**Background**

Firms that print murals in shops, schools and homes need a machine that prints a picture straight onto a standing wall. They take it to a new site most days, by van, and one person runs it there. They buy through equipment dealers, who also service it. The product is a trackless vertical wall printer: it rolls along the bare floor and prints with UV-cured ink.

**Goals**

- An image 1.8 m high, starting no more than 450 mm above the floor, under ceilings of 3 m.
- Full colour up to 300 mm from an inside corner.
- At least 10 m² an hour, with neighbouring stripes meeting within 0.2 mm.
- Walls that lean 40 mm over the image's height, skirting boards 20 mm deep, and bumps of 8 mm that must not touch the nozzles.
- At least 80 ml of each ink on board.

**Constraints**

- It uses the piezo head that we already buy: four colours in rows 7 mm apart, a 33 mm swath, a 44 x 36 mm nozzle face, held about 3 mm from the wall.
- It passes a doorway 700 mm wide and 2,000 mm high, and weighs at most 65 kg.
- Dry interiors, with floors sloping up to 1 in 50. It stays standing when tilted 10 degrees, wherever its moving parts are.
- 230 V mains, 350 W at most. A latching emergency stop to ISO 13850; releasing it must start nothing.
- 200 machines a year, at a works cost of €4,000 or less.
- We are a small machine builder with machining, sheet-metal work, welding and assembly. Regional suppliers offer castings, forgings, mouldings, extrusions, gears, springs, coatings and electronics.

The designer's answer:

**Which way to scan**

The picture can be built from rows or from columns. Rows mean that the whole machine runs at printing speed: at 3 m/s², 65 kg needs 195 N at the floor, and every floor joint shows in the print. Columns mean that only the print unit moves fast. I estimate it at 7 kg with carriage and ink, so the same acceleration takes 21 N above its weight. I choose columns. The print unit runs up and down a mast, and the chassis steps along the wall between strokes.

The nozzle rows lie along the wall. The chassis steps a quarter of the 33 mm swath, 8.25 mm, so each spot gets four passes and a weak nozzle is covered by others.

**Stroke and output**

At 600 mm/s and 3 m/s² each end of the stroke uses 0.6²/(2 x 3) = 60 mm. The outer colour rows are 21 mm apart. A 2,000 mm stroke therefore leaves 1,859 mm in all colours at full speed.

A 1.8 m stripe takes about 3.9 s with its ramps and a 0.5 s step. That gives 3,600/3.9 x 0.00825 x 1.8 = 13.7 m²/h. One UV lamp would trail the head in one direction only and halve this to about 7, so there is one lamp above the head and one below.

**Lift**

A screw loses. With a 20 mm lead it must turn at 1,800 rpm, but a 13 mm core over 2 m whips at about 15.1 x 13 x 10⁷/2,000² = 490 rpm. A steel-corded HTD 5M belt, 15 wide, has no such limit.

The pull needed is 7 x (9.81 + 3) = 90 N. A 0.64 N m servo directly on the 15.9 mm pulley radius gives 40 N, less than the weight. With a 5:1 reducer at 95% it gives 190 N. The servo has a spring brake, since a belt does not hold by itself.

The carriage runs on a size 15 profile rail with two blocks 90 mm apart. With the head fully out, its weight acts 241 mm toward the wall and 139 mm to the left of the belt that lifts it, 278 mm in all: 90 x 0.278/0.09 = 278 N per block, against a rating of 7.8 kN.

**A mast that passes a door**

The machine stands 2,400 mm high. To pass 2,000 mm in one piece it would have to lean at least 34 degrees. A telescopic mast needs a second guide. I split the mast at 1,645 mm instead. Five screws come out, the belt's idler drops free, and the upper mast lifts off two 8 mm dowels with its rail. What remains is 1,810 mm high.

The lower rail laps 45 mm past the joint, so both rail ends meet on one profile and against one extruded rib. Mast, column and post are 30 x 60 aluminium profiles in 6063-T6. The column ties the mast at 1,612 mm. Slots take stops, magnets and plates without machining, which suits the cost aim.

**Following the wall**

A lead screw moves the head box 100 mm toward the wall. Skirting takes 20, lean 40 over the picture and 40 x 400/1,800 = 9 below it, and I allow 30 for placing the machine by eye: 99 in all. Lean asks for 40 mm in 3 s, or 13 mm/s; the axis does 20. The screw is rated at 100 N, and the hardest push is 27 N plus friction.

Two ultrasonic probes look 132 mm ahead of the nozzles, above and below. At 600 mm/s that is 0.22 s, in which the screw withdraws only 4.4 mm. A bump needs something quicker. The nut therefore pushes the box through two springs, 17 N at rest and 27 N after 10 mm. A stainless guard, 1 mm proud of the nozzles, has 15-degree ramps that push the box back, and a sensor then stops the lift.

The ink tanks, 100 ml each, ride on the box. In the cabinet they would need four long tubes through the moving cable chain.

**Running on the floor**

The wheelbase is a trade between corners and tipping. At 290 mm, with 150 mm wheels, the machine is 440 mm long over its wheels. Four-pass colour then ends 265 mm from a right-hand corner.

A 65 kg machine needs 65 x 9.81 x 0.04 = 26 N for rolling and a 1 in 50 slope, and 9 N for the step. The stepper, through 20:1 and a 1.5:1 belt, is held to 6 N m by the belt, with 12 for short peaks. The 6 N m give 80 N at the wheels. If two wheels rock and carry everything, each takes 319 N at 43.5 mm from its bearing. That is 29 MPa in the 17 mm axle journal. Even tripled for the notch at its shoulder, 87 MPa, it stays well below the roughly 250 MPa that C45 endures in rotating bending.

Two driven wheels cannot be steered by hand. A folding leg with a castor therefore lifts them 4 mm when trodden down. With the weight in the middle the castor carries 65 x 145/349 = 27 kg, and it is rated for 35. One rear wheel turns freely on its own bearings, so the machine can pivot.

**How the pieces are made**

- **Chassis, cabinet, door and console** are laser cut, bent and powder coated: 3 mm steel below, 1 to 2 mm above. At 200 a year no press tool pays. The axles drop into slots in the chassis from below, complete with their housings.
- **Wheel hubs** are sand cast in A356. A die at perhaps €20,000 would add €25 to each of a year's 800 castings. One casting serves keyed and free wheels. It needs draft, and blends at the spokes.
- **Treads** are TPU, moulded on the hub and cut true to its bore, because run-out changes the step.
- **Axles, housings, caps and spacers** are turned.
- **Carriage, head-box walls and brackets with threads or seats** are milled or cut from aluminium plate.
- **Bought parts** include motors, reducers, rails, belts, bearings, lamps, probes, power supplies, panel computer and lock.

**Power, stop and cables**

A 48 V supply feeds the motors and a 24 V supply the rest, each branch with its own fuse. The stop button drops a relay that holds itself. This opens the contactor for motors and lamps and sets the lift brake. Only the start button picks the relay up again.

The cables of the lift and travel motors pass through one grommet in the deck. One 9.2 mm cable climbs the column and hangs in an energy chain of 75 mm radius to a plug on the print unit.

**Assembly and service**

The lift drive, axles and travel drive go into the chassis first. Lower mast and column follow on their foot, then the carriage, upper mast and belt. The print unit is built on a bench and hung on two shoulder screws; two hand screws fix it, so it comes off for head work. The cabinet goes on last. Its electrical plate goes in and out through the front.

**Check against the brief**

- **Image:** met, 1,859 mm in all colours at full speed. The lowest such line is at 330 + 10.5 + 60 = 400.5 mm. Printing during the ramp would bring it down to 341.
- **Ceiling:** met. At the top of the stroke the cable loop reaches about 2,560 mm, so a 2.5 m room shortens the stroke.
- **Corner:** met on a level floor with an angled mains plug, 265 mm, or 285 where the side wall has a 20 mm skirting board too. Where the floor rises 1 in 50 toward the corner, the machine leans away from it, by 0.02 x 2,200 = 44 mm at the picture's top, which would make 309 or 329. There the controller makes the last four passes almost on the spot, which gains 3 x 8.25 = 25 mm but lets a weak nozzle show: 284, which is met, or 304 with the skirting board, which is missed by 4. For that case the right-hand wheels must move 10 mm in, to reach 294. This takes about 10/145 = 7% of the tilt angle, so they can move only together with the stabilisers.
- **Output:** motion allows 13.7 m²/h; the head's firing rate is to be tested.
- **Stripe joints:** to be tested on an even floor, missed on an uneven one. Nothing measures wheel slip. At the picture's top, 0.2 mm is only 0.2 x 290/2,200 = 0.026 mm of height between the axles, so an uneven floor will miss it, and the inclinometer's 0.05 degrees is 1.9 mm there. A step sensor on the print unit must read each step against the wall, and the software shift the picture along the nozzle rows to suit.
- **Lean and skirting:** reached on a level floor with 1 mm to spare, 99 of 100. A floor that falls 1 in 50 away from the wall tips the machine back by another 44 mm at the picture's top, 36 of them within the picture, which the screw does not have. Screw and rail must give 99 + 44 = 143 mm, at (40 + 36)/3 = 25 mm/s, which adds overhang.
- **Bumps:** the ramps reach bumps of 9.5 mm; the impact at full speed is to be tested.
- **Print head:** the head box takes its 44 x 36 mm face; how steadily the 3 mm gap holds is to be tested.
- **Ink:** met, 100 ml each.
- **Doorway:** met, 585 mm wide and 1,810 mm high.
- **Mass:** to be weighed. Adding up the pieces, I estimate 57 kg: over my budget of 50 kg, but 8 below the limit, which the stabilisers, edges, travel brake, step sensor, lamp screens, lashing points and longer reach must share.
- **Van:** open. One person cannot lift 57 kg, so the buyer must be asked for a ramp or tail lift, and for 1,810 mm of height inside: the tank caps are vented, so with the print unit on it has to ride upright. Lashing points are still to be drawn.
- **Slope:** driving is met while powered, 80 N against 35. There are no levelling feet, so a picture drawn along the mast would lean with the floor, by 36 mm over 1.8 m. An inclinometer on the electrical plate reads the slope, and the software turns the picture back by it. It is set to zero against a plumb line, and again each time the plate has been out. On 1 in 50 a turned picture 1.8 m high starts within 450 mm of the floor up to 49.5/0.02 = 2,475 mm wide, and fits the stroke up to 59/0.02 = 2,950; wider ones are missed, and need more stroke. How upright the print comes out is to be tested. There is no travel brake, so after a stop only the motor's and gears' own drag holds the machine. The travel drive needs a spring brake too, and room for it next to the lift motor.
- **Tilt:** to be tested, also on the castor, where the machine stands on three points. I estimate 14 degrees with the print unit down and about 10 at the top, which is no margin. Ballast would soon use up the mass limit. Stabilisers that pull out left and right must widen the stance; how far is to be worked out. In a corner the wall itself stops a fall.
- **Supply:** 230 V met. A steady climb takes 70 x 0.6 = 42 W at the belt; the peak draw against 350 W is to be measured. The two supplies can give 350 + 150 = 500 W, so the lift driver's current limit must be set to keep within it.
- **Emergency stop:** latching, and release starts nothing. The button is on the console, between start button and mains switch. On the cabinet's right wall it would be out of reach close to a right-hand corner, where the side wall would come within 5 mm of it. The circuit's performance level, at least c, is to be worked out to ISO 13849-1, and the rest is to be tested to ISO 13850.
- **Cost:** not costed; the parts list must be priced against the €4,000 before release. Bent sheet, sand castings without a die and slotted profiles serve it.

One more weakness: the lift runs unguarded, so people must be kept away while it prints. Pressure-sensitive edges above and below the print unit must drop the stop relay. How far they must give is to be tested, and may cost stroke. The UV lamps need screens around them too, and their stray light is to be measured to IEC 62471.

The model that follows does not have the stabilisers, the edges, the travel brake, the longer reach, the moved wheels, the step sensor, the lamp screens and the lashing points yet. It must not be sold before it has them.

design.py (build123d, millimetres) builds the pieces and their assembly, and ends with product, the parts list, where each made piece names the folder of its shop programs. Its other words: bodies: what moves as one, the first standing still; joins: how the copies of a body hold; joints: a tree, each at 0 in the pose drawn; after: joints that move first; stops: copies that meet at the end of a range; couples: gears, screws, belts and cables; rolls: how it runs on the floor; springs: their two ends; cables: drawn only; order: each copy with the way it comes from, and how far; show: about six seconds of the product at work; comes_out: pulls right out; along: threaded on before the wire is fixed; yearly: how many are made in a year; spec: the ratings, loads, sizes and flows of such a product; drives: what moves each axis; tools: tool points with their payload; unit: two parts of one bought reducer or screw. Part 1 of 5:

FILE: design.py
"""Trackless UV wall printer: a wheeled chassis, a control cabinet and a mast on which the print unit runs.

x runs along the wall, y toward it from the front of the chassis, z up from the floor."""

import math
from collections import defaultdict
from functools import cache

from build123d import *


X, Y, Z = Vector(1, 0, 0), Vector(0, 1, 0), Vector(0, 0, 1)
CUT = Mode.SUBTRACT
BOTH = (-1, 1)

# Standard sizes by thread diameter
PITCH = {3: 0.5, 4: 0.7, 5: 0.8, 6: 1, 8: 1.25}
CLEARANCE = {3: 3.4, 4: 4.5, 5: 5.5, 6: 6.6, 8: 9}
CAP_HEAD = {3: (5.5, 2.5), 4: (7, 3), 5: (8.5, 4), 6: (10, 5), 8: (13, 6)}  # ISO 4762: head, key
BUTTON_HEAD = {3: (5.7, 2), 4: (7.6, 2.5), 5: (9.5, 3), 6: (10.5, 4)}  # ISO 7380: head, key
CLINCH = {3: (4.2, 6.3, 1.5), 4: (5.4, 7.9, 2), 5: (6.4, 8.7, 2), 6: (8.7, 11, 4)}  # shank, body, height
CLINCH_SHANK = 0.9
DOWEL_D, DOWEL_L, DOWEL_TIGHT, DOWEL_SLIP = 6, 16, 5.98, 6.05
LONG_DOWEL, LONG_TIGHT, LONG_SLIP = (8, 50), 7.98, 8.05
SHOULDER_D, SHOULDER_THREAD, SHORT_SHOULDER = 6, (5, 9.5), 10  # ISO 7379

# Chassis
WIDTH = 355
HALF = WIDTH / 2
CHASSIS_L, CHASSIS_T = 460, 3
SKIRT_Z, CHASSIS_Z, DECK_T = 45, 126, 4
UNDER_Z = CHASSIS_Z - CHASSIS_T
DECK_Z = CHASSIS_Z + DECK_T
BEARER_X, BEARER_L, BEARER_W, BEARER_H, BEARER_PITCH, BEARER_CHAMFER = 69, 445, 30, 12, 15, 2
BEARER_Z = UNDER_Z - BEARER_H / 2
CABLE_WAY, CABLE_WAY_D = (-115, 135), 44
DECK_CABLES = [(5, (6, 12)), (4, (-3, 12)), (5, (-12, 8)), (5, (8, -12)), (5, (-2, -4))]  # diameter and place in the cable way

# Wheels and axles
WHEEL_D, WHEEL_W, WHEEL_GAP, WHEELBASE = 150, 45, 10, 290
AXLE_Z = WHEEL_D / 2
RIM_D, RIM_T, BOSS_D, SPOKES, SPOKE_T, HUB_DRAFT = 122, 5.5, 44, 8, 6, 2
BAND_D, BAND_W = 136, 32  # a raised band locks the tread on the rim
SPOKE_BLENDS = (3, 7)  # at the boss and at the rim
CAP_D, CAP_T, CAP_BOSS = 36, 5, 1
AXLE_D, JOURNAL_D, SEAT_D = 20, 17.01, 16.97
BEARING = (17, 35, 10)  # 6003-2RS
HOUSING_D, HOUSING_L, HOUSING_LIP, HOUSING_PCD = 56, 16, 3, 46
PILOT_D, PILOT_L, PILOT_BORE, RELIEF_D = 26, 2.5, 23, 30
AXLE_FLOAT, WAVE_WASHER = 2, (29, 34.6, 0.4)  # the rear bearings float on wave washers, 3.8 high when free, which take up the skirts' tolerance
AXLE_Y = (CHASSIS_L - AXLE_FLOAT) / 2
SHOULDER = AXLE_Y - CHASSIS_T - HOUSING_LIP - BEARING[2]  # from the axle's middle
WHEEL_MID = AXLE_Y + WHEEL_GAP + WHEEL_W / 2
AXLE_END = WHEEL_MID + WHEEL_W / 2 - 1
AXLE_THREAD = 16
SPACER = (17.2, 22, WHEEL_GAP + CHASSIS_T + HOUSING_LIP)
HUB_SLEEVE = (*SPACER[:2], WHEEL_W - 2 * BEARING[2])  # between the two bearings of the free wheel
WHEEL_KEY, PULLEY_KEY = (5, 25, 3), (6, 20, 3.5)  # DIN 6885: width, length, depth in the shaft
HUB_KEYWAY = 10.8

# Belt drives: HTD 5M, 15 wide
BELT_PITCH, BELT_W, BELT_BACK, BELT_LAND = 5, 15, 1.17, 0.57
MOTOR_TEETH, AXLE_TEETH = 20, 30
MOTOR_R, AXLE_R = (teeth * BELT_PITCH / (2 * math.pi) for teeth in (MOTOR_TEETH, AXLE_TEETH))
FLANGE, FLANGE_PCD, FLANGE_PILOT, SHAFT_D, SHAFT_L = 60, 70, 50, 14, 35  # size 60 planetary reducer
REDUCER_L, SERVO_L, BRAKE_L, STEPPER_L, ENCODER_L = 70, 70, 34, 56, 22
PULLEY_OUT, SET_SCREW_OUT = 18, 14  # belt's middle from the flange; set screw from the belt's middle
MOTOR_Z, MOTOR_PLATE_T = 78, 4
TRAVEL_CENTRES, TRAVEL_BELT_Y = 149.8, 48  # a 425 mm belt
TRAVEL_X = -WHEELBASE / 2 + math.sqrt(TRAVEL_CENTRES**2 - (MOTOR_Z - AXLE_Z) ** 2)
TRAVEL_Y = TRAVEL_BELT_Y + PULLEY_OUT
PULLEY_KEY_MID = TRAVEL_BELT_Y - AXLE_Y + 8

# Cabinet
SHEET, SHEET_R = 1, 1
FRONT_Y, BACK_Y, WALL_Y = 4, 222, 35
BODY_X = HALF - SHEET  # outside of the side walls
INSIDE_X = BODY_X - SHEET
WALL_RETURN, WALL_RETURN_ANGLE = 20, 120  # stiffens the left wall, and is folded back out of the door's swing
CORNER_R, DOOR_RETURN, PLINTH_Y = 15, 12, 60
PLINTH_Z, DOOR_GAP, DOOR_H, DOOR_T, RIB_T = 150, 2, 730, 1.2, 2
DOOR_Z = PLINTH_Z + DOOR_GAP
DOOR_TOP = DOOR_Z + DOOR_H
BAND_Z, SLOPE_Z, TOP_Z, SLOPE = DOOR_TOP + DOOR_GAP, 906, 1200, 60
SIN, COS = math.sin(math.radians(SLOPE)), math.cos(math.radians(SLOPE))
SLOPE_L = (TOP_Z - SLOPE_Z) / SIN
CONSOLE_SIDE, CONSOLE_LIP, BAND_RETURN = 26, 16, 42
PIVOT = (-HALF + CORNER_R, FRONT_Y + CORNER_R)
GLASS, SCREEN, SCREEN_MID = (348, 251, 3), (284, 188), 177
COMPUTER = (300, 205, 38)
USB_X, USB_PITCH, ROCKER_X, STOP_X, STRIP_MID, BUTTON_MID = (-127, -80), 33, 138, 69, 26, 30
USB_CUT, ROCKER_CUT, INLET_CUT = (15, 8), (22, 28.5), (27.5, 32)  # USB A; 31 x 25 rocker; IEC 60320 C14 with fuse
LOCK_X, LOCK_Z, LOCK_SIZE, LOCK_CUT, LOCK_SPINDLE = 120, 510, (34, 95), (26, 85), 23
KEEPER_X, KEEPER_Y, CAM_L, CAM_W, CAM_T = 146, 34, 50, 20, 3
CAM_LEAD, CAM_LEAD_ANGLE = 2, 10  # the cam's lead-in draws the door 1.2 onto its buffers
DOOR_PIN_L, DOOR_PIN_HEAD, DOOR_PIVOT_HOLE = 10, 6.55, CLINCH[SHOULDER_THREAD[0]][0]  # the pin's serrated head is pressed flush into the rib
SILL_REAR, SILL_NECK, SILL_END = PLINTH_Y + 4, 34, 30
FAN_YZ, FAN_SIZE, FAN_T, FAN_PITCH = (125, 700), 80, 25, 71.5
INLET_YZ, VENT_YZ = (120, 200), (125, 340)
PANEL_HALF, PANEL_Z, PANEL_T, STANDOFF_L = 150, (220, 790), 2, 10
PANEL_Y = BACK_Y - STANDOFF_L - PANEL_T
LEFT_ROW, RIGHT_ROW = -88, 88  # the two rows of apparatus
BOARD_T, BOARD_LIFT = 1.6, 10
INTERLOCK, MAIN_BOARD, HEAD_BOARD, BOARD_EDGE = (110, 70), (110, 150), (70, 80), 4
DRIVER, SMALL_DRIVER = (118, 76, 34), (86, 55, 21)
SUPPLY_48, SUPPLY_24 = (115, 215, 50, 150), (97, 159, 77, 117)  # case and hole pitches
RESISTOR_HOLES, RESISTOR_PIN = [(s * 10.7, s * 19.85) for s in BOTH], (33, 9)  # 50 W aluminium-clad
TRUNK_D, BUSH_HOLE = 9.2, (15.9, 14.3)  # the trailing cable, and the hole with two flats for its bushing
TRUNK_OUT = TRUNK_D / 2 + 1  # from the column's face

# Mast, column and post: one 30 x 60 profile with 8 mm slots
CELL, SLOT_W, SLOT_LIP, SLOT_ROOM, SLOT_DEPTH, CORE_D = 30, 8.2, 2, 16.5, 9, 6.8
FOOT_T, SINK_D = 10, 18
FOOT_Z = DECK_Z + FOOT_T
MAST_X, MAST_Y = 102, 310
MAST_LEFT, MAST_RIGHT, MAST_FRONT, MAST_REAR = MAST_X - CELL / 2, MAST_X + CELL / 2, MAST_Y - CELL, MAST_Y + CELL
FRONT_SLOT, RAIL_Y = MAST_Y - CELL / 2, MAST_Y + CELL / 2
RAIL_JOINT_Z, MAST_TOP = 1690, 2390
JOINT_Z = RAIL_JOINT_Z - 45  # the lower rail laps onto the upper mast, so that both rail ends lie on one face and against one rib
RAIL_RIB = 2  # extruded on the mast: the rails' reference edge
COLUMN_X, COLUMN_Y, COLUMN_TOP = 147, BACK_Y + CELL / 2, 1612
POST_X, POST_Y, POST_TOP = -HALF + CELL / 2, BACK_Y + CELL, 1130
END_THREAD = 24
RAIL_W, RAIL_H, RAIL_SINK, RAIL_PITCH, RAIL_Z = 15, 12.5, 5.3, 60, 145  # size 15 low profile rail
RAIL_HOLES = range(160, MAST_TOP, RAIL_PITCH)
BLOCK_H, BLOCK_W, BLOCK_L, BLOCK_PITCH = 24, 34, 57, 26
JOINT_T, COLUMN_CAP_T = 4, 3
SPLICE = (56, 60)
CAP_Z = COLUMN_TOP + COLUMN_CAP_T
BELT_Y, IDLER_Z, IDLER_TAKE_UP = 252, 2353, 4
STRAND_Y = round(BELT_Y + MOTOR_R + BELT_BACK, 1)  # back of the strand that carries the print unit
BRACKET_W, BRACKET_Y, BRACKET_H, BRACKET_ROOF = 44, (230, 315), 54, 10
KNOB_D, KNOB_H = 26, 10
IDLER_BEARING, IDLER_SPACER = (8, 16, 5), (8.1, 10.5, 1.5)  # 688-2RS
IDLER_PIN, IDLER_PIN_TIGHT = (7.99, 50), 7.97  # 8 g6: it slides through the bearings and is tight in the yoke
YOKE_W, YOKE_L, YOKE_T, YOKE_BELOW = 29.4, 30, 3, 10
YOKE_TOP = MAST_TOP - BRACKET_ROOF - IDLER_TAKE_UP
STOP_BLOCK, STOP_PITCH, STOP_GRIP, BUFFER_H = (26, 40, 8), 20, 3, 10
CHAIN_X, CHAIN_Y, CHAIN_R, CHAIN_D, CHAIN_BORE, CHAIN_END_L, BIGHT_Z, CHAIN_BUSH = 150, 278, 75, 20, 14, 25, 245, 17

# Transport leg
LEG_X, LEG_Y, LEG_SIZE, LEG_PIVOT, LEG_LOCK, LEG_TOP = -204, POST_Y - CELL / 2, 20, 149, 28, 239
PIVOT_D, PIVOT_THREAD = 8, (6, 11)  # ISO 7379
CLEVIS_X, CLEVIS_W, CLEVIS_H = -218, 30, 72
CASTOR_D, CASTOR_W, CASTOR_DROP, CASTOR_TRAIL = 40, 20, 40, 12
PIVOT_HOLE, LOCK_HOLE = 8.1, 6.1
STEM_L, JAM_NUT_H = 25, 4  # trodden down and pinned, the leg lifts the driven wheels 4 off the floor

# Carriage and print unit
LIFT_STROKE, GAP_STROKE = 2000, 100
BLOCK_Z = (210, 300)
CARRIAGE_T, CARRIAGE_Z, CARRIAGE_REAR = 10, (180, 330), 370
CARRIAGE_X = MAST_LEFT - BLOCK_H - CARRIAGE_T  # its left face
ARM_T, ARM_Z = 8, (250, 320)
ARM_MID = sum(ARM_Z) / 2
CLAMP = (34, 70, 6)
CLAMP_Y = round(STRAND_Y - BELT_BACK - BELT_LAND, 1)
SENSOR_Z = (200, 310)
UNIT_T, CHAIN_ARM_T = 6, 3
HANGER_Y, HANGER_Z, HANGER_SINK = 352, (212, 288), 3.5  # the print unit hangs by two keyholes on the heads of shoulder screws
KEYHOLE_W, KEYHOLE_D, KEYHOLE_DROP = 6.2, 11, 10
UNIT_X = CARRIAGE_X - UNIT_T
HEAD_X, HEAD_Z = -37, 330
GAP_RAIL_Y, GAP_RAIL_L, GAP_RAIL_PITCH, GAP_BLOCK_Y, GAP_BLOCK_L, GAP_BLOCK_H, GAP_BLOCK_PITCH = 410, 170, 40, 360, 59, 16, 25
BOX_X, BOX_Y, BOX_Z = (-105, UNIT_X - GAP_BLOCK_H), (305, 512), (265, 395)
WALL_T, SHELF_T, LID_T = 8, 4, 1.5
ROOF_Z, FLOOR_Z = BOX_Z[1] + SHELF_T, BOX_Z[0] - SHELF_T
SCREW_X, GAP_MOTOR_Y, GAP_BRACKET_T, NEMA17_PITCH, NUT_PCD = 5, 287, 3, 31, 16  # the motor passes the cabinet with 25 for a finger
NUT_PLATE, NUT_WAY_D = (32, 54, 8), 23
YIELD_STROKE, YIELD_ROD_L, YIELD_PITCH = 10, 30, 40  # the head box gives way to a bump, against two springs: 17 N at rest, 27 N at the stop
YIELD_SPRING = {"wire": 0.7, "outer": 9, "active_coils": 9, "free_length": 40, "fitted_length": YIELD_ROD_L - NUT_PLATE[2]}
NUT_Y = BOX_Y[0] + WALL_T
NOSE, NOSE_OUT, SWATH, ROW_PITCH, PASSES = (44, 36), 8, 33, 7, 4  # the nozzle rows lie along x, across the lift's scan
STEP = math.degrees(SWATH / PASSES / (WHEEL_D / 2))  # the wheels' turn between two passes
GUARD_W, GUARD_T, GUARD_PROUD, GUARD_FLAT, GUARD_RAMP = 84, 1.5, 1, 50, 15
SUCTION, PEG_D, PEG_PITCH = (80, 48, 12), 4, 70
SEAL, SEAL_BORE, SEAL_T, SEAL_SINK = (42, 34), (36, 27), 3, 1  # with the cap on the guard, the nozzle face squeezes it by a third
SYRINGE_D, SYRINGE_L, SYRINGE_OUT = 24, 100, 15
INKS = ("Cyan", "Magenta", "Yellow", "Black")
DAMPER_PITCH, TANK_PITCH, TANK, TANK_Y, TUBE_Y, OUTLET_Z = 11, 28.5, (28, 50, 100), 340, 390, 12
STRAP_T, STRAP_W, STRAP_SPAN = 1, 32, len(INKS) * TANK_PITCH
HOOD_W, HOOD_H, HOOD_L, HOOD_T, HOOD_Y = 46, 38, 24, 2, 475  # the probes stand 22 behind the nozzles, past their blind zone of 20
LASER_BLOCK, LASER_D = (28, 18, 20), 12
LASER_Y = HOOD_L - LASER_BLOCK[1] / 2
LAMP, LAMP_WINDOW, LAMP_Y, LAMP_OUT = (84, 70, 34), (70, 20), 470, 21  # one on the box's roof, one under its floor: the one that trails is lit
LAMP_X = HEAD_X - SWATH / 2  # it cures this swath and the one before
LAMP_SIDE = LAMP_X + LAMP[0] / 2
HOOD_HOLES = [(s * 17, -14) for s in BOTH]
LAMP_BRACKET_T, LAMP_BRACKET_W, LAMP_BRACKET_H, LAMP_BRACKET_Y = 4, 36, 44, HOOD_Y + HOOD_HOLES[0][1]  # it carries the probe ahead of the lamp
SOCKET_XY, SENSOR_SOCKET_XY, PROBE_WAY_Y, PROBE_WAY_D = (6, 417), (-88, 335), 416, 20
FLOOR_WAY_D, FLOOR_LEADS = 12, [(3, (s * 2.5, 0)) for s in BOTH]  # for the lower probe's and lamp's leads
MOTOR_WAY, MOTOR_WAY_D, MOTOR_LEADS = (-45, BOX_Y[0], 305), 12, [(3, (-2, 0)), (2, (2, 0))]  # for the gap motor's and the home sensor's leads
LID_BUTTONS = [(y, 370) for y in (345, 375, 405)]


# ---------------------------------------------------------------- places

def at(point, way=Z, across=None):
    """The place of a piece whose z points along way, and whose x points across."""
    return Plane(origin=tuple(point), x_dir=across, z_dir=way).location


def on(place, *point):
    """A point of a placed piece, in the machine's frame."""
    return (place * Pos(*point)).position


def grid(x, y):
    return [(i * x / 2, j * y / 2) for i in BOTH for j in BOTH]


def ring(d, count, start=0):
    return [(d / 2 * math.cos(a), d / 2 * math.sin(a)) for a in (math.radians(start + 360 * k / count) for k in range(count))]


def board_holes(size):
    return grid(size[0] - 2 * BOARD_EDGE, size[1] - 2 * BOARD_EDGE)


def driver_holes(size):
    return [(s * (size[0] / 2 - 4), 0) for s in BOTH]


def on_panel(x, z, out=0):
    return at((x, PANEL_Y - out, z), -Y, X)


DRIVE_AXLE = at((-WHEELBASE / 2, AXLE_Y, AXLE_Z), Y, Z) * Rot(0, 0, 180 / SPOKES)
IDLE_AXLE = at((WHEELBASE / 2, AXLE_Y, AXLE_Z), Y, Z)
AXLE_ENDS = [axle * Rot(turn, 0, 0) for axle in (DRIVE_AXLE, IDLE_AXLE) for turn in (180, 0)]  # z points outward
HOUSINGS = [at((s * WHEELBASE / 2, y, AXLE_Z), way, Z) for s in BOTH for y, way in ((CHASSIS_T, Y), (CHASSIS_L - CHASSIS_T, -Y))]
WHEELS = [end * Pos(0, 0, WHEEL_MID) for end in AXLE_ENDS]  # three are keyed; the last runs free, so that the machine can be steered on its castor
AXLE_BEARINGS = [*[end * Pos(0, 0, SHOULDER) for end in AXLE_ENDS], *[WHEELS[-1] * Rot(turn, 0, 0) * Pos(0, 0, HUB_SLEEVE[2] / 2) for turn in (180, 0)]]
AXLE_PULLEY = DRIVE_AXLE * Pos(0, 0, TRAVEL_BELT_Y - AXLE_Y)
TRAVEL_MOTOR = at((TRAVEL_X, TRAVEL_Y, MOTOR_Z), -Y, -Z)
LIFT_MOTOR = at((MAST_X - PULLEY_OUT, BELT_Y, MOTOR_Z), X, -Z)
MOTOR_PULLEYS = [motor * Pos(0, 0, PULLEY_OUT) for motor in (TRAVEL_MOTOR, LIFT_MOTOR)]
IDLER = at((MAST_X, BELT_Y, IDLER_Z), X, Z)
IDLER_ENDS = [IDLER * Rot(turn, 0, 0) for turn in (180, 0)]
CONSOLE = at((0, FRONT_Y, SLOPE_Z), (0, -SIN, COS), X)
FACING = Vector(0, -SIN, COS)
LOCK = at((LOCK_X, FRONT_Y, LOCK_Z), -Y, X)
FAN = at((INSIDE_X, *FAN_YZ), -X, Y)
STOP = CONSOLE * Pos(STOP_X, BUTTON_MID)  # in reach in a corner too
INLET = at((BODY_X, *INLET_YZ), X, Y)
LIFT_DRIVER, TRAVEL_DRIVER, GAP_DRIVER = (on_panel(LEFT_ROW, z) for z in (290, 380, 460))
INTERLOCK_AT, MAIN_BOARD_AT = (on_panel(LEFT_ROW, z, BOARD_LIFT - PANEL_T) for z in (550, 690))
TERMINALS, SUPPLY_48_AT, CONTACTOR, SUPPLY_24_AT = (on_panel(RIGHT_ROW, z) for z in (252, 405, 558, 690))
RESISTOR = on_panel(0, 262)
MOTOR_FUSES = on_panel(-6, 470)
INCLINOMETER = on_panel(1, 370)  # the software turns the picture upright by its reading
DOOR_BUFFERS = [at((KEEPER_X + 8, KEEPER_Y, LOCK_Z + s * 250), -Y) for s in BOTH]
LIFT_STOPS = [at((MAST_X, MAST_FRONT, z + s * (BUFFER_H + STOP_BLOCK[1] / 2)), -Y, -X * s) for s, z in zip(BOTH, (ARM_Z[0], ARM_Z[1] + LIFT_STROKE))]  # y points at the carriage
LEG = Pos(LEG_X, LEG_Y, LEG_PIVOT)
CASTOR = Pos(LEG_X, LEG_Y, LEG_TOP + JAM_NUT_H)
GAP_MOTOR = at((SCREW_X, GAP_MOTOR_Y, HEAD_Z), Y, -X)
NUT_SEAT = at((SCREW_X, NUT_Y, HEAD_Z), Y, -X)
YIELD_SPOTS = ring(YIELD_PITCH, 2, 90)
HEAD = at((HEAD_X, BOX_Y[1] - WALL_T, HEAD_Z), Y, -X)
LAMP_BRACKETS = [Pos(LAMP_SIDE, LAMP_BRACKET_Y, ROOF_Z), Pos(LAMP_SIDE, LAMP_BRACKET_Y, FLOOR_Z) * Rot(180, 0, 0)]
LAMPS = [Pos(LAMP_X, LAMP_Y, z) for z in (ROOF_Z + LAMP_OUT, FLOOR_Z - LAMP_OUT)]
HOODS = [Pos(HEAD_X, HOOD_Y, ROOF_Z + LAMP_BRACKET_H), Pos(HEAD_X, HOOD_Y, FLOOR_Z - LAMP_BRACKET_H) * Rot(0, 180, 0)]
PROBES = [hood * at((0, 0, HOOD_H / 2), Y, X) for hood in HOODS]
LASER = HOODS[0] * Pos(0, LASER_Y, HOOD_H)
HEAD_BOARD_AT = Pos(HEAD_X, BOX_Y[0] + 55, FLOOR_Z + BOARD_LIFT)
TANKS = [Pos(HEAD_X + (k - 1.5) * TANK_PITCH, TANK_Y, ROOF_Z + LID_T) for k in range(len(INKS))]
DAMPERS = [HEAD * Pos(0, (k - 1.5) * DAMPER_PITCH, -29) for k in range(len(INKS))]
SOCKET = Pos(*SOCKET_XY, ROOF_Z)
SENSOR_SOCKET = at((*SENSOR_SOCKET_XY, FLOOR_Z), -Z)
CRASH_SENSOR = at((SCREW_X - NUT_PLATE[0] / 2 - 8, NUT_Y, HEAD_Z), Y, Z)
CHAIN_ENDS = [Pos(CHAIN_X, CHAIN_Y, COLUMN_TOP), Pos(CHAIN_X, CHAIN_Y + 2 * CHAIN_R, CARRIAGE_Z[1] - CHAIN_ARM_T)]
SUCTION_CAP = at((-95, BACK_Y + SUCTION[2], 950), -Y, X)  # parked by its back on the cabinet's back
SYRINGE = at((SUCTION_CAP.position.X, BACK_Y + SYRINGE_OUT, 780), -Z, Y)
TRUNK_XY = (COLUMN_X + CELL / 2, 204)  # where the trailing cable leaves the cabinet

# The datum of each piece that is dimensioned from its neighbours: it becomes that piece's origin.
DATUM = {
    "Chassis": (0, 0, CHASSIS_Z), "Deck": (0, 0, CHASSIS_Z),
    "Left bearer": (-BEARER_X, CHASSIS_T, BEARER_Z), "Right bearer": (BEARER_X, CHASSIS_T, BEARER_Z),
    "Travel bracket": (TRAVEL_X, TRAVEL_Y, MOTOR_Z), "Lift motor plate": (MAST_X - PULLEY_OUT, BELT_Y, MOTOR_Z),
    "Clevis": (LEG_X, LEG_Y, LEG_PIVOT), "Mast foot": (MAST_X, MAST_Y, DECK_Z), "Foot bracket": (MAST_X, MAST_REAR, FOOT_Z),
    "Joint plate": (MAST_X, MAST_REAR, RAIL_JOINT_Z), "Column cap": (COLUMN_X, COLUMN_Y, COLUMN_TOP), "Top bracket": (MAST_X, BELT_Y, IDLER_Z),
    "Cabinet body": (0, BACK_Y, DECK_Z), "Plinth": (0, FRONT_Y, DECK_Z), "Door": (0, FRONT_Y, DOOR_Z), "Electrical plate": (0, PANEL_Y, PANEL_Z[0]),
    "Carriage plate": (CARRIAGE_X, RAIL_Y, CARRIAGE_Z[0]), "Belt arm": (MAST_X, STRAND_Y, ARM_MID), "Belt clamp": (MAST_X, CLAMP_Y, ARM_MID),
    "Chain arm": (CARRIAGE_X, CARRIAGE_REAR, CARRIAGE_Z[1]), "Unit plate": (UNIT_X, GAP_RAIL_Y, HEAD_Z), "Gap bracket": (SCREW_X, GAP_MOTOR_Y, HEAD_Z),
    "Slide plate": (BOX_X[1], GAP_BLOCK_Y, HEAD_Z), "Back plate": (SCREW_X, BOX_Y[0], HEAD_Z), "Head plate": (HEAD_X, BOX_Y[1], HEAD_Z),
    "Nozzle guard": (HEAD_X, BOX_Y[1], HEAD_Z), "Box roof": (HEAD_X, BOX_Y[0], BOX_Z[1]), "Box floor": (HEAD_X, BOX_Y[0], FLOOR_Z),
    "Box lid": (BOX_X[0], BOX_Y[0], HEAD_Z), "Tank rack": (HEAD_X, TANK_Y, ROOF_Z), "Lamp bracket": (LAMP_SIDE, LAMP_BRACKET_Y, ROOF_Z), "Splice plate": (MAST_RIGHT, MAST_Y, JOINT_Z),
    "Idler yoke": (MAST_X, BELT_Y, IDLER_Z), "Nut plate": (SCREW_X, NUT_Y, HEAD_Z), "Tank strap": (HEAD_X, TANK_Y, ROOF_Z + LID_T),
}

# ---------------------------------------------------------------- rows of fasteners

PLACES = defaultdict(list)


class Row:
    """Like fasteners that do one job. seats: where they bear; way: the side from which they are put in."""

    def __init__(self, kind, d, length, seats, way, across=None):
        self.d, self.length, self.way = d, length, Vector(way)
        self.seats = [Vector(seat) for seat in seats]
        name = f"{kind} M{d}" + (f"x{length}" if length else "")
        self.copies = [f"{name}-{len(PLACES[name]) + k + 1}" for k in range(len(self.seats))]
        PLACES[name] += [at(seat, way, across) for seat in self.seats]

    def under(self, depth):
        return [seat - self.way * depth for seat in self.seats]

    def nuts(self, kind, grip):
        return Row(kind, self.d, 0, self.under(grip), -self.way)

    def slot_nuts(self, grip):
        return Row("Slot nut", self.d, 0, self.under(grip + SLOT_LIP), self.way, Z)

    def standoffs(self, grip, length):
        return Row("Standoff", self.d, length, self.under(grip + length), self.way)


def caps(d, length, seats, way):
    return Row("Cap screw", d, length, seats, way)


def buttons(d, length, seats, way):
    return Row("Button screw", d, length, seats, way)


# The screws of the wheels, pulleys, motors, mast, carriage and print unit are set with medium threadlocker, but for the hand screws.

# Chassis
BEARER_SCREWS = buttons(5, 16, [(s * BEARER_X + k * BEARER_PITCH / 2, 0, BEARER_Z) for s in BOTH for k in BOTH], -Y)
DECK_SCREWS = buttons(5, 16, [(s * BEARER_X, y, DECK_Z) for s in BOTH for y in (90, 430)], Z)
HOUSING_SCREWS = [buttons(5, 12, [on(h, *p, -CHASSIS_T) for h in HOUSINGS[k::2] for p in ring(HOUSING_PCD, 3)], way) for k, way in enumerate((-Y, Y))]
WHEEL_SCREWS = [buttons(6, 16, [on(end, 0, 0, WHEEL_MID + WHEEL_W / 2 + CAP_T)], way) for end, way in zip(AXLE_ENDS, (-Y, Y, -Y, Y))]
TRAVEL_MOTOR_SCREWS = caps(5, 12, [on(TRAVEL_MOTOR, *p, MOTOR_PLATE_T) for p in ring(FLANGE_PCD, 4, 45)], -Y)
LIFT_MOTOR_SCREWS = caps(5, 12, [on(LIFT_MOTOR, *p, MOTOR_PLATE_T) for p in ring(FLANGE_PCD, 4, 45)], X)
TRAVEL_BRACKET_SCREWS = buttons(5, 14, [(TRAVEL_X + x, TRAVEL_Y + 32 + y, DECK_Z) for x, y in grid(56, 22)], Z)
TRAVEL_BRACKET_NUTS = TRAVEL_BRACKET_SCREWS.nuts("Clinch nut", DECK_Z - UNDER_Z + MOTOR_PLATE_T)
LIFT_PLATE_SCREWS = caps(6, 16, [(MAST_X - PULLEY_OUT + MOTOR_PLATE_T, BELT_Y + s * 40, BEARER_Z) for s in BOTH], X)
SET_SCREWS = [Row("Set screw", 4, 5, [on(place, r + 5, 0, SET_SCREW_OUT)], Plane(place).x_dir) for place, r in zip((*MOTOR_PULLEYS, AXLE_PULLEY), (9, 9, 12.5))]
POST_SCREWS = caps(8, 25, [(POST_X, POST_Y + s * CELL / 2, UNDER_Z) for s in BOTH], -Z)
CLEVIS_SCREWS = caps(5, 16, [(-HALF - 9.5, LEG_Y, LEG_PIVOT + z) for z in (-8, 24)], -X)
CLEVIS_NUTS = CLEVIS_SCREWS.slot_nuts(9.5)

# Mast
MAST_SCREWS = Row("Countersunk screw", 8, 30, [*[(MAST_X, y, DECK_Z) for y in (FRONT_SLOT, RAIL_Y)], *[(COLUMN_X + s * CELL / 2, COLUMN_Y, DECK_Z) for s in BOTH]], -Z)
FOOT_SCREWS = caps(6, 30, [(BEARER_X, y, FOOT_Z) for y in (236, 368)], Z)
FOOT_BOLTS = caps(6, 25, [(160, y, FOOT_Z) for y in (268, 368)], Z)
FOOT_NUTS = FOOT_BOLTS.nuts("Clinch nut", FOOT_Z - UNDER_Z)
FOOT_DOWELS = [(BEARER_X, 270, CHASSIS_Z), (160, 345, CHASSIS_Z)]
ANGLE_SCREWS = buttons(5, 10, [(MAST_X, MAST_REAR + JOINT_T, FOOT_Z + z) for z in (30, 70)], Y)
ANGLE_NUTS = ANGLE_SCREWS.slot_nuts(JOINT_T)
ANGLE_BOLT = caps(6, 12, [(MAST_X, MAST_REAR + 26, FOOT_Z + JOINT_T)], Z)
RAIL_SCREWS = [caps(4, 14, [(MAST_LEFT - RAIL_H + RAIL_SINK, RAIL_Y, z) for z in RAIL_HOLES if low < z < high], -X) for low, high in ((RAIL_Z, JOINT_Z), (JOINT_Z, RAIL_JOINT_Z), (RAIL_JOINT_Z, MAST_TOP))]
RAIL_NUTS = [row.slot_nuts(RAIL_H - RAIL_SINK) for row in RAIL_SCREWS]
# For doors and vans the upper mast comes off with its rail: the knob lets the idler out with the belt, five screws come out, and it lifts 25 off its dowels.
JOINT_DOWELS = [(MAST_X, y, JOINT_Z - LONG_DOWEL[1] / 2) for y in (FRONT_SLOT, RAIL_Y)]
JOINT_SCREWS = [buttons(5, 10, [(MAST_X, MAST_REAR + JOINT_T, JOINT_Z + z) for z in zs], Y) for zs in ((-55, -18), (20, 145))]
JOINT_NUTS = [row.slot_nuts(JOINT_T) for row in JOINT_SCREWS]
SPLICE_SCREWS = [buttons(5, 10, [(MAST_RIGHT + JOINT_T, y, JOINT_Z + s * 18) for y in (FRONT_SLOT, RAIL_Y)], X) for s in BOTH]
SPLICE_NUTS = [row.slot_nuts(JOINT_T) for row in SPLICE_SCREWS]
GUSSET_SCREWS = buttons(5, 10, [(135, MAST_REAR + JOINT_T, COLUMN_TOP + z) for z in (24, 46)], Y)
GUSSET_NUTS = GUSSET_SCREWS.nuts("Clinch nut", JOINT_T + COLUMN_CAP_T)
COLUMN_CAP_SCREWS = caps(8, 25, [(COLUMN_X + s * CELL / 2, COLUMN_Y, CAP_Z) for s in BOTH], Z)
BRACKET_SCREWS = buttons(6, 45, [(MAST_X - BRACKET_W / 2, FRONT_SLOT, MAST_TOP - z) for z in (10, 45)], -X)
YOKE_STUD = Row("Stud", 6, 25, [(MAST_X, BELT_Y, YOKE_TOP - YOKE_T)], Z)
STOP_HOLES = [(0, s * STOP_PITCH / 2) for s in BOTH]
STOP_SCREWS = [caps(5, 10, [on(stop, *p, STOP_GRIP) for p in STOP_HOLES], -Y) for stop in LIFT_STOPS]
STOP_NUTS = [row.slot_nuts(STOP_GRIP) for row in STOP_SCREWS]
MAGNET_SCREWS = buttons(4, 10, [(MAST_LEFT - 3, FRONT_SLOT, z) for z in (SENSOR_Z[0], SENSOR_Z[1] + LIFT_STROKE)], -X)
MAGNET_NUTS = MAGNET_SCREWS.slot_nuts(3)
CHAIN_SCREWS = [buttons(4, 10, [on(end, s * 15, 0, 3) for s in BOTH], Z) for end in CHAIN_ENDS]

# Cabinet
CABINET_BOLTS = caps(6, 12, [(s * 158, y, DECK_Z + SHEET) for s in BOTH for y in (80, 165)], Z)
CABINET_NUTS = CABINET_BOLTS.nuts("Clinch nut", DECK_Z + SHEET - UNDER_Z)
BACK_SCREWS = buttons(5, 8, [(x, BACK_Y - SHEET, z) for x in (POST_X, COLUMN_X - CELL / 2) for z in (810, POST_TOP - 25)], -Y)
BACK_NUTS = BACK_SCREWS.slot_nuts(SHEET)
PLINTH_SCREWS = [buttons(4, 6, [(s * HALF, 49, DECK_Z + 11)], X * s) for s in BOTH]
CONSOLE_SCREW_SPOTS = [(64, -16), (290, -16)]
CONSOLE_SCREWS = [buttons(4, 6, [on(CONSOLE, s * HALF, *p) for p in CONSOLE_SCREW_SPOTS], X * s) for s in BOTH]
WALL_NUTS = [row.nuts("Clinch nut", 2 * SHEET) for row in PLINTH_SCREWS + CONSOLE_SCREWS]
DOOR_NUT = Row("Clinch nut", SHOULDER_THREAD[0], 0, [(*PIVOT, DOOR_TOP - RIB_T)], -Z)  # the door stands on a pin below; its upper pivot is screwed down into this
DOOR_BUFFER_NUTS = Row("Nut", 4, 0, [on(place, 0, 0, -SHEET) for place in DOOR_BUFFERS], Y)
FAN_SCREWS = buttons(4, 30, [on(FAN, *p, -SHEET) for p in grid(FAN_PITCH, FAN_PITCH)], X)
FAN_NUTS = FAN_SCREWS.nuts("Nut", SHEET + FAN_T)
COMPUTER_STUDS = grid(322, 160)
COMPUTER_NUTS = Row("Nut", 4, 0, [on(CONSOLE, x, SCREEN_MID + y, -SHEET) for x, y in COMPUTER_STUDS], -FACING)
USB_HOLES = [(x + s * USB_PITCH / 2, STRIP_MID) for x in USB_X for s in BOTH]
USB_SCREWS = buttons(3, 6, [on(CONSOLE, *p, 0) for p in USB_HOLES], FACING)
LOCK_SCREW = buttons(4, 10, [on(LOCK, 0, -15, -22)], Y)
CAM_DEPTH = KEEPER_Y + SHEET - FRONT_Y
CAM_SCREW = buttons(4, 10, [on(LOCK, 0, LOCK_SPINDLE, -CAM_DEPTH - CAM_T)], Y)
PANEL_SCREWS = buttons(4, 6, [(s * (PANEL_HALF - 10), PANEL_Y, z) for s in BOTH for z in (PANEL_Z[0] + 10, PANEL_Z[1] - 10)], -Y)
PANEL_STANDOFFS = PANEL_SCREWS.standoffs(PANEL_T, STANDOFF_L)
SUPPLY_48_SCREWS = buttons(4, 5, [on(SUPPLY_48_AT, *p, -PANEL_T) for p in grid(*SUPPLY_48[2:])], Y)
SUPPLY_24_SCREWS = buttons(3, 4, [on(SUPPLY_24_AT, *p, -PANEL_T) for p in grid(*SUPPLY_24[2:])], Y)
CONTACTOR_SIZE, TERMINALS_SIZE, FUSES_SIZE, INCLINOMETER_SIZE = (62, 58, 57), (90, 24, 18), (50, 44, 30), (50, 30, 15)
APPARATUS = ((LIFT_DRIVER, DRIVER), (TRAVEL_DRIVER, DRIVER), (GAP_DRIVER, SMALL_DRIVER), (CONTACTOR, CONTACTOR_SIZE), (TERMINALS, TERMINALS_SIZE), (MOTOR_FUSES, FUSES_SIZE), (INCLINOMETER, INCLINOMETER_SIZE))
APPARATUS_SCREWS = buttons(3, 8, [on(place, *p, 3) for place, size in APPARATUS for p in driver_holes(size)] + [on(RESISTOR, *p, 3) for p in RESISTOR_HOLES], -Y)
APPARATUS_NUTS = APPARATUS_SCREWS.nuts("Clinch nut", 3 + PANEL_T)
BOARD_SCREWS = buttons(3, 6, [on(place, *p, BOARD_T) for place, size in ((INTERLOCK_AT, INTERLOCK), (MAIN_BOARD_AT, MAIN_BOARD)) for p in board_holes(size)], -Y)
BOARD_STANDOFFS = BOARD_SCREWS.standoffs(BOARD_T, BOARD_LIFT)
LUG_T, DOOR_EARTH, CONSOLE_EARTH = 1, (-120, 20), (161, SCREEN_MID)
EARTH_LOOP = (-90, PIVOT[1])  # from here the door's earth lead arches over to the hinge's axis, slack through the whole swing
EARTH_STUDS = [Row("Stud", 4, 10, seats, way) for seats, way in (([(40, BACK_Y, z) for z in range(155, 201, 15)], -Y), ([(*DOOR_EARTH, DOOR_Z)], Z), ([on(CONSOLE, *CONSOLE_EARTH, 0)], -FACING))]
EARTH_NUTS = [Row("Nut", 4, 0, stud.under(-t - LUG_T), stud.way) for stud, t in zip(EARTH_STUDS, (SHEET, RIB_T, SHEET))]
EARTH_LUGS = [at(seat, nut.way, across) for nut, across in zip(EARTH_NUTS, (X, -X, (0, -COS, -SIN))) for seat in nut.under(LUG_T)]

# Carriage and print unit
BLOCK_SCREWS = caps(4, 10, [(CARRIAGE_X + 4.5, RAIL_Y + y, mid + z) for mid in BLOCK_Z for y, z in grid(BLOCK_PITCH, BLOCK_PITCH)], -X)
ARM_SCREWS = caps(4, 16, [(CARRIAGE_X + CARRIAGE_T / 2, STRAND_Y, ARM_MID + z) for z in (-25, 0, 25)], -Y)
CLAMP_SCREWS = caps(4, 14, [(MAST_X + x, CLAMP_Y - CLAMP[2], ARM_MID + z) for x, z in grid(23, 45)], -Y)
SENSOR_SCREWS = caps(3, 16, [(CARRIAGE_X + CARRIAGE_T + 10, FRONT_SLOT, z + s * 8) for z in SENSOR_Z for s in BOTH], X)
CHAIN_ARM_SCREWS = caps(4, 10, [(CARRIAGE_X + CARRIAGE_T / 2, CARRIAGE_REAR + CHAIN_ARM_T, z) for z in (272, 300)], Y)
HAND_SCREWS = Row("Hand screw", 6, 16, [(UNIT_X, y, 243) for y in (293, 338)], -X)
HANGERS = [(CARRIAGE_X + HANGER_SINK, HANGER_Y, z) for z in HANGER_Z]
GAP_STOPS = [(CARRIAGE_X - DOWEL_L, GAP_BLOCK_Y + GAP_STROKE / 2 + s * (GAP_STROKE + GAP_BLOCK_L + DOWEL_D) / 2, HEAD_Z + 12) for s in BOTH]
GAP_RAIL_HOLES = [(k - 1.5) * GAP_RAIL_PITCH for k in range(4)]
GAP_RAIL_SCREWS = caps(3, 10, [(UNIT_X - 5.5, GAP_RAIL_Y + y, HEAD_Z) for y in GAP_RAIL_HOLES], -X)
HOME_YZ, HOME_MAGNET_D = (GAP_BLOCK_Y - 18, HEAD_Z - 24), 6
HOME_SCREWS = caps(3, 14, [(UNIT_X - 10, HOME_YZ[0] + s * 8, HOME_YZ[1]) for s in BOTH], -X)
GAP_BRACKET_SCREWS = caps(4, 8, [(UNIT_X - GAP_BRACKET_T, GAP_MOTOR_Y - 20, HEAD_Z + s * 15) for s in BOTH], -X)
GAP_MOTOR_SCREWS = caps(3, 6, [on(GAP_MOTOR, *p, GAP_BRACKET_T) for p in grid(NEMA17_PITCH, NEMA17_PITCH)], Y)
GAP_NUT_SCREWS = caps(3, 12, [on(NUT_SEAT, *p, NUT_PLATE[2]) for p in ring(NUT_PCD, 4)], Y)
YIELD_STOP = (BOX_X[1] - DOWEL_L, NUT_Y + NUT_PLATE[2] + YIELD_STROKE + DOWEL_D / 2, HEAD_Z + 10)
CRASH_SCREWS = caps(3, 16, [on(CRASH_SENSOR, s * 8, 0, 10) for s in BOTH], Y)
SMALL_MAGNET, CRASH_MAGNET = (4, 2), on(NUT_SEAT, NUT_PLATE[0] / 2, 0, NUT_PLATE[2] / 2)
SLIDE_SCREWS = caps(3, 12, [(BOX_X[1] - WALL_T, GAP_BLOCK_Y + y, HEAD_Z + z) for y, z in grid(GAP_BLOCK_PITCH, GAP_BLOCK_PITCH)], -X)
END_SCREWS = [caps(4, 16, [(BOX_X[1] - WALL_T / 2, y, HEAD_Z + s * 48) for s in BOTH], way) for y, way in zip(BOX_Y, (-Y, Y))]
WALL_MIDS = (BOX_Y[0] + WALL_T / 2, BOX_Y[1] - WALL_T / 2)
ROOF_SCREWS, FLOOR_SCREWS = (caps(3, 10, [(HEAD_X + s * 52, y, z) for s in BOTH for y in WALL_MIDS], way) for z, way in ((ROOF_Z, Z), (FLOOR_Z, -Z)))
LID_SCREWS = buttons(3, 6, [(BOX_X[0] - LID_T, y, HEAD_Z + s * 42) for s in BOTH for y in WALL_MIDS], -X)
HEAD_HOLES = grid(64, 44)
HEAD_SCREWS = caps(3, 10, [on(HEAD, *p, -4) for p in HEAD_HOLES], -Y)
GUARD_SCREWS = buttons(3, 8, [on(HEAD, *p, WALL_T + GUARD_T) for p in grid(60, 120)], Y)
HOOD_SCREWS = [buttons(3, 6, [on(hood, *p, HOOD_T) for p in HOOD_HOLES], way) for hood, way in zip(HOODS, (Z, -Z))]
LASER_HOLES = [(s * 10, -4) for s in BOTH]
LASER_BLOCK_SCREWS = buttons(3, 6, [on(LASER, *p, -HOOD_T) for p in LASER_HOLES], -Z)
LASER_SCREW = caps(3, 12, [on(LASER, LASER_D / 2 + 12, 4, LASER_BLOCK[2] / 2)], X)
HEAD_BOARD_SCREWS = buttons(3, 6, [on(HEAD_BOARD_AT, *p, BOARD_T) for p in board_holes(HEAD_BOARD)], Z)
HEAD_BOARD_STANDOFFS = HEAD_BOARD_SCREWS.standoffs(BOARD_T, BOARD_LIFT)
RACK_SCREWS = buttons(3, 6, [(HEAD_X + s * 63.5, TANK_Y, ROOF_Z + LID_T + STRAP_T) for s in BOTH], Z)
LAMP_BRACKET_SCREWS = [caps(4, 8, [on(bracket, 20, s * 10, LAMP_BRACKET_T) for s in BOTH], way) for bracket, way in zip(LAMP_BRACKETS, (Z, -Z))]
LAMP_HOLES = [LAMP_BRACKET_Y - LAMP_Y + s * 10 for s in BOTH]
LAMP_SCREWS = [caps(4, 10, [on(lamp, LAMP[0] / 2 + LAMP_BRACKET_T, y, 0) for y in LAMP_HOLES], X) for lamp in LAMPS]


# ---------------------------------------------------------------- features

def span(mid, size):
    return mid - size / 2, mid + size / 2


def rect(us, vs, r=0):
    return [(us[0], vs[0], r), (us[1], vs[0], r), (us[1], vs[1], r), (us[0], vs[1], r)]


def centred(w, h, r=0, mid=(0, 0)):
    return rect(span(mid[0], w), span(mid[1], h), r)


def outline(corners):
    """A sketch from corners (u, v) or (u, v, radius)."""
    with BuildSketch() as sketch:
        Polygon(*[c[:2] for c in corners], align=None)
        for radius in sorted({c[2] for c in corners if len(c) > 2 and c[2]}):
            fillet([sketch.vertices().sort_by_distance((*c[:2], 0))[0] for c in corners if c[2:] == (radius,)], radius)
    return sketch.sketch


def slots(length, width, mids, turn=0):
    with BuildSketch() as sketch:
        with Locations(*mids):
            SlotOverall(length, width, rotation=turn)
    return sketch.sketch


def with_flats(d, across_flats):
    with BuildSketch() as sketch:
        Circle(d / 2)
        Rectangle(d + 1, across_flats, mode=Mode.INTERSECT)
    return sketch.sketch


def hexagon(across_flats):
    return ring(across_flats / math.cos(math.radians(30)), 6)


def folded(path, t, r):
    """The section of sheet t thick that lies to the left of a path, with inside bend radius r."""
    points = [Vector(*p) for p in path]
    normals = [Z.cross(b - a).normalized() for a, b in zip(points, points[1:])]
    near, far = [], []
    for point, before, after in zip(points, normals[:1] + normals, normals + normals[-1:]):
        turn = before.cross(after).Z
        inner, outer = (0, 0) if abs(turn) < 1e-6 else (r + t, r) if turn > 0 else (r, r + t)
        other = point + (before + after) * (t / (1 + before.dot(after)))
        near.append((point.X, point.Y, inner))
        far.append((other.X, other.Y, outer))
    return near + far[::-1]


def prism(axis, shape, reach, mode=Mode.ADD):
    """Extrudes a sketch or corners, in (y, z), (x, z) or (x, y), between two coordinates of the third axis."""
    plane, way = {"x": (Plane.YZ, X), "y": (Plane.XZ, Y), "z": (Plane.XY, Z)}[axis]
    sketch = outline(shape) if isinstance(shape, list) else shape
    extrude(Pos(way * min(reach)) * (plane * sketch), amount=abs(reach[1] - reach[0]), dir=way, mode=mode)


def block(xs, ys, zs, mode=Mode.ADD):
    with Locations(tuple(sum(pair) / 2 for pair in (xs, ys, zs))):
        Box(*(abs(b - a) for a, b in (xs, ys, zs)), mode=mode)


def rod(d, zs, spots=((0, 0),), mode=Mode.ADD):
    with Locations(*[(x, y, sum(zs) / 2) for x, y in spots]):
        Cylinder(d / 2, abs(zs[1] - zs[0]), mode=mode)


def turned(profile, mode=Mode.ADD):
    """Revolves corners (radius, z) about z."""
    revolve(Plane.XZ * outline(profile), Axis.Z, mode=mode)


def bore(d, mouths, way, depth):
    """Holes that open toward way."""
    with Locations(*[at(mouth, way) for mouth in mouths]):
        Cylinder(d / 2, depth, align=(Align.CENTER, Align.CENTER, Align.MAX), mode=CUT)


def blind_thread(d, mouths, way, depth):
    """Tapped holes, drilled three pitches deeper."""
    bore(d, mouths, way, depth)
    bore(round(d - PITCH[d], 1), mouths, way, depth + 3 * PITCH[d])


def clear(*rows):
    for row in rows:
        bore(CLEARANCE[row.d], row.seats, row.way, row.length)


def counterbore(row, depth):
    clear(row)
    bore(CAP_HEAD[row.d][0] + 1, row.seats, -row.way, depth)


def tap_through(*rows):
    for row in rows:
        bore(row.d, row.seats, row.way, row.length + 5)


def tap_blind(row, grip):
    blind_thread(row.d, row.under(grip), row.way, row.length - grip + 2)


def clinch_holes(*rows):
    for row in rows:
        bore(CLINCH[row.d][0], row.seats, row.way, MOTOR_PLATE_T)


def own(piece, name):
    """The piece, with its datum as origin."""
    with BuildPart() as shifted:
        with Locations(-Vector(DATUM[name])):
            add(piece.part)
    return shifted.part


# ---------------------------------------------------------------- chassis

BELT_WAY = centred(22, 44, 4, (MAST_X, BELT_Y))


def make_chassis():
    edge = 2 * CHASSIS_T + 1  # the skirts' bends stop short of each other
    with BuildPart() as p:
        prism("x", folded([(CHASSIS_L, SKIRT_Z), (CHASSIS_L, CHASSIS_Z), (0, CHASSIS_Z), (0, SKIRT_Z)], CHASSIS_T, CHASSIS_T), span(0, WIDTH - 2 * edge))
        prism("y", folded([(HALF, SKIRT_Z), (HALF, CHASSIS_Z), (-HALF, CHASSIS_Z), (-HALF, SKIRT_Z)], CHASSIS_T, CHASSIS_T), (edge, CHASSIS_L - edge))
        for ys in ((0, CHASSIS_T), (CHASSIS_L - CHASSIS_T, CHASSIS_L)):  # the end skirts close the corners
            block(span(0, WIDTH - 2 * CHASSIS_T - 1), ys, (SKIRT_Z, CHASSIS_Z - edge - CHASSIS_T))
        for s in BOTH:
            block((s * HALF, s * (HALF - CHASSIS_T)), span(CHASSIS_L / 2, CHASSIS_L - 2 * CHASSIS_T - 1), (SKIRT_Z, CHASSIS_Z - edge - CHASSIS_T))
        # the axles drop in from below with their housings
        prism("y", slots(80 + PILOT_D + 0.3, PILOT_D + 0.3, [(s * WHEELBASE / 2, AXLE_Z - 40) for s in BOTH], 90), (0, CHASSIS_L), CUT)
        for window in (rect((-140, -90), (40, 420), 8), rect((-45, 45), (140, 420), 8), rect((92, 140), (40, 195), 8), BELT_WAY):
            prism("z", window, (UNDER_Z, CHASSIS_Z), CUT)
        prism("z", slots(11.5, 5.5, [(s.X, s.Y) for s in TRAVEL_BRACKET_SCREWS.seats]), (UNDER_Z, CHASSIS_Z), CUT)
        clear(BEARER_SCREWS, *HOUSING_SCREWS, DECK_SCREWS, POST_SCREWS, FOOT_SCREWS)
        clinch_holes(FOOT_NUTS, CABINET_NUTS)
    return own(p, "Chassis")


def make_deck():
    with BuildPart() as p:
        prism("z", rect((-HALF, HALF), (0, CHASSIS_L), 3), (CHASSIS_Z, DECK_Z))
        prism("z", BELT_WAY, (CHASSIS_Z, DECK_Z), CUT)
        prism("z", slots(11.5, 5.5, [(s.X, s.Y) for s in TRAVEL_BRACKET_SCREWS.seats]), (CHASSIS_Z, DECK_Z), CUT)  # to tension the travel belt
        rod(CABLE_WAY_D, (CHASSIS_Z, DECK_Z), [CABLE_WAY], CUT)
        clear(DECK_SCREWS, POST_SCREWS, FOOT_SCREWS, FOOT_BOLTS, CABINET_BOLTS)
        bore(DOWEL_SLIP, FOOT_DOWELS, -Z, DECK_T)
    return own(p, "Deck")

def bearer(side):
    """A flat bar under the chassis. It seats on the front skirt alone, so the bends' tolerance can't bind it."""
    y0, y1, low, c = CHASSIS_T, CHASSIS_T + BEARER_L, UNDER_Z - BEARER_H, BEARER_CHAMFER
    prism("x", [(y0, low), (y1, low), (y1, UNDER_Z - c), (y1 - c, UNDER_Z), (y0 + c, UNDER_Z), (y0, UNDER_Z - c)], span(side * BEARER_X, BEARER_W))
    tap_blind(BEARER_SCREWS, CHASSIS_T)
    tap_through(DECK_SCREWS)


def make_left_bearer():
    with BuildPart() as p:
        bearer(-1)
    return own(p, "Left bearer")


def make_right_bearer():
    with BuildPart() as p:
        bearer(1)
        tap_through(FOOT_SCREWS)
        tap_blind(LIFT_PLATE_SCREWS, MOTOR_PLATE_T)
    return own(p, "Right bearer")


AXLE_PROFILE = [(SEAT_D / 2 - 1, AXLE_END), (SEAT_D / 2, AXLE_END - 1), (SEAT_D / 2, SHOULDER + BEARING[2] + 1), (JOURNAL_D / 2, SHOULDER + BEARING[2]), (JOURNAL_D / 2, SHOULDER), (AXLE_D / 2, SHOULDER)]
KEYWAYS = [(PULLEY_KEY, AXLE_D, PULLEY_KEY_MID), (WHEEL_KEY, BEARING[0], -WHEEL_MID), (WHEEL_KEY, BEARING[0], WHEEL_MID)]


def make_axle():
    with BuildPart() as p:
        turned([(0, AXLE_END), *AXLE_PROFILE, *[(r, -z) for r, z in AXLE_PROFILE[::-1]], (0, -AXLE_END)])
        for (width, length, depth), d, mid in KEYWAYS:
            prism("x", slots(length, width, [(0, mid)], 90), (d / 2 - depth, d), CUT)
        for s in BOTH:
            blind_thread(6, [(0, 0, s * AXLE_END)], Z * s, AXLE_THREAD)
    return p.part


HOUSING_BORE = [(BEARING[1] / 2 + 0.5, HOUSING_L), (BEARING[1] / 2, HOUSING_L - 0.5), (BEARING[1] / 2, HOUSING_LIP), (RELIEF_D / 2, HOUSING_LIP), (RELIEF_D / 2, HOUSING_LIP - 1), (PILOT_BORE / 2, HOUSING_LIP - 1), (PILOT_BORE / 2, -PILOT_L)]
HOUSING_PILOT = [(PILOT_D / 2 - 0.4, -PILOT_L), (PILOT_D / 2, 0.4 - PILOT_L), (PILOT_D / 2, 0), (HOUSING_D / 2, 0)]


def make_bearing_housing():
    with BuildPart() as p:
        turned([*HOUSING_BORE, *HOUSING_PILOT, (HOUSING_D / 2, HOUSING_L)])
        rod(5, (0, HOUSING_L), ring(HOUSING_PCD, 3), CUT)
    return p.part


def tube(bore_d, d, length):
    with BuildPart() as p:
        rod(d, (0, length))
        rod(bore_d, (0, length), mode=CUT)
    return p.part


def make_wheel_spacer():
    return tube(*SPACER)


def make_hub_sleeve():
    return tube(*HUB_SLEEVE)


def wheel_windows(depth):
    """The openings between the spokes, drafted both ways from the parting."""
    with BuildPart() as p:
        with BuildSketch() as sketch:
            Circle(RIM_D / 2 - RIM_T)
            Circle(BOSS_D / 2, mode=CUT)
            with PolarLocations(RIM_D / 4, SPOKES):
                Rectangle(RIM_D / 2, SPOKE_T, mode=CUT)
            for r, blend in zip((BOSS_D / 2, RIM_D / 2 - RIM_T), SPOKE_BLENDS):
                fillet([corner for corner in sketch.vertices() if math.isclose(Vector(corner).length, r, abs_tol=0.01)], blend)
        extrude(amount=depth, taper=-HUB_DRAFT)
        mirror(about=Plane.XY)
    return p.part


RIM_PROFILE = [(RIM_D / 2, WHEEL_W / 2), (RIM_D / 2, BAND_W / 2), (BAND_D / 2, BAND_W / 2)]
KEYED_BORE = [(BEARING[0] / 2 + 0.5, WHEEL_W / 2), (BEARING[0] / 2, WHEEL_W / 2 - 0.5)]
FREE_SEAT = BEARING[1] / 2 - 0.01
FREE_BORE = [(FREE_SEAT + 0.5, WHEEL_W / 2), (FREE_SEAT, WHEEL_W / 2 - 0.5), (FREE_SEAT, HUB_SLEEVE[2] / 2), (RELIEF_D / 2, HUB_SLEEVE[2] / 2)]


def hub(bore_profile):
    """Both hubs are turned from one casting."""
    half = [*bore_profile[::-1], *RIM_PROFILE]
    turned(half + [(u, -z) for u, z in half[::-1]])
    add(wheel_windows(WHEEL_W / 2 + 1), mode=CUT)


def make_wheel_hub():
    with BuildPart() as p:
        hub(KEYED_BORE)
        block((0, HUB_KEYWAY), span(0, WHEEL_KEY[0]), span(0, WHEEL_W), CUT)
    return p.part


def make_free_hub():
    with BuildPart() as p:
        hub(FREE_BORE)
    return p.part


TREAD_EDGE = 6


def make_tread():
    half = [(WHEEL_D / 2, WHEEL_W / 2, TREAD_EDGE), *RIM_PROFILE]
    with BuildPart() as p:
        turned(half + [(r, -z, *edge) for r, z, *edge in half[::-1]])
    return p.part


CAP_PROFILE = [(CAP_D / 2 - 1.5, CAP_T), (CAP_D / 2, CAP_T - 1.5), (CAP_D / 2, CAP_BOSS), (SPACER[1] / 2, CAP_BOSS), (SPACER[1] / 2, 0)]


def make_wheel_cap():
    with BuildPart() as p:
        turned([(CLEARANCE[6] / 2, 0), (CLEARANCE[6] / 2, CAP_T), *CAP_PROFILE])
    return p.part


def make_travel_bracket():
    face = TRAVEL_Y - MOTOR_PLATE_T
    with BuildPart() as p:
        prism("x", folded([(TRAVEL_Y + 53, UNDER_Z), (face, UNDER_Z), (face, SKIRT_Z)], MOTOR_PLATE_T, MOTOR_PLATE_T), span(TRAVEL_X, 76))
        bore(FLANGE_PILOT + 0.3, [TRAVEL_MOTOR.position], Y, MOTOR_PLATE_T)
        clear(TRAVEL_MOTOR_SCREWS)
        clinch_holes(TRAVEL_BRACKET_NUTS)
    return own(p, "Travel bracket")


def make_lift_motor_plate():
    x = MAST_X - PULLEY_OUT
    with BuildPart() as p:  # its top edge bears on the chassis, against the belt's pull
        prism("x", rect(span(BELT_Y, 100), (SKIRT_Z, UNDER_Z), 4), (x, x + MOTOR_PLATE_T))
        bore(FLANGE_PILOT + 0.3, [LIFT_MOTOR.position], -X, MOTOR_PLATE_T)
        clear(LIFT_MOTOR_SCREWS, LIFT_PLATE_SCREWS)
    return own(p, "Lift motor plate")


CLEVIS_SLOT = LEG_SIZE + 0.3
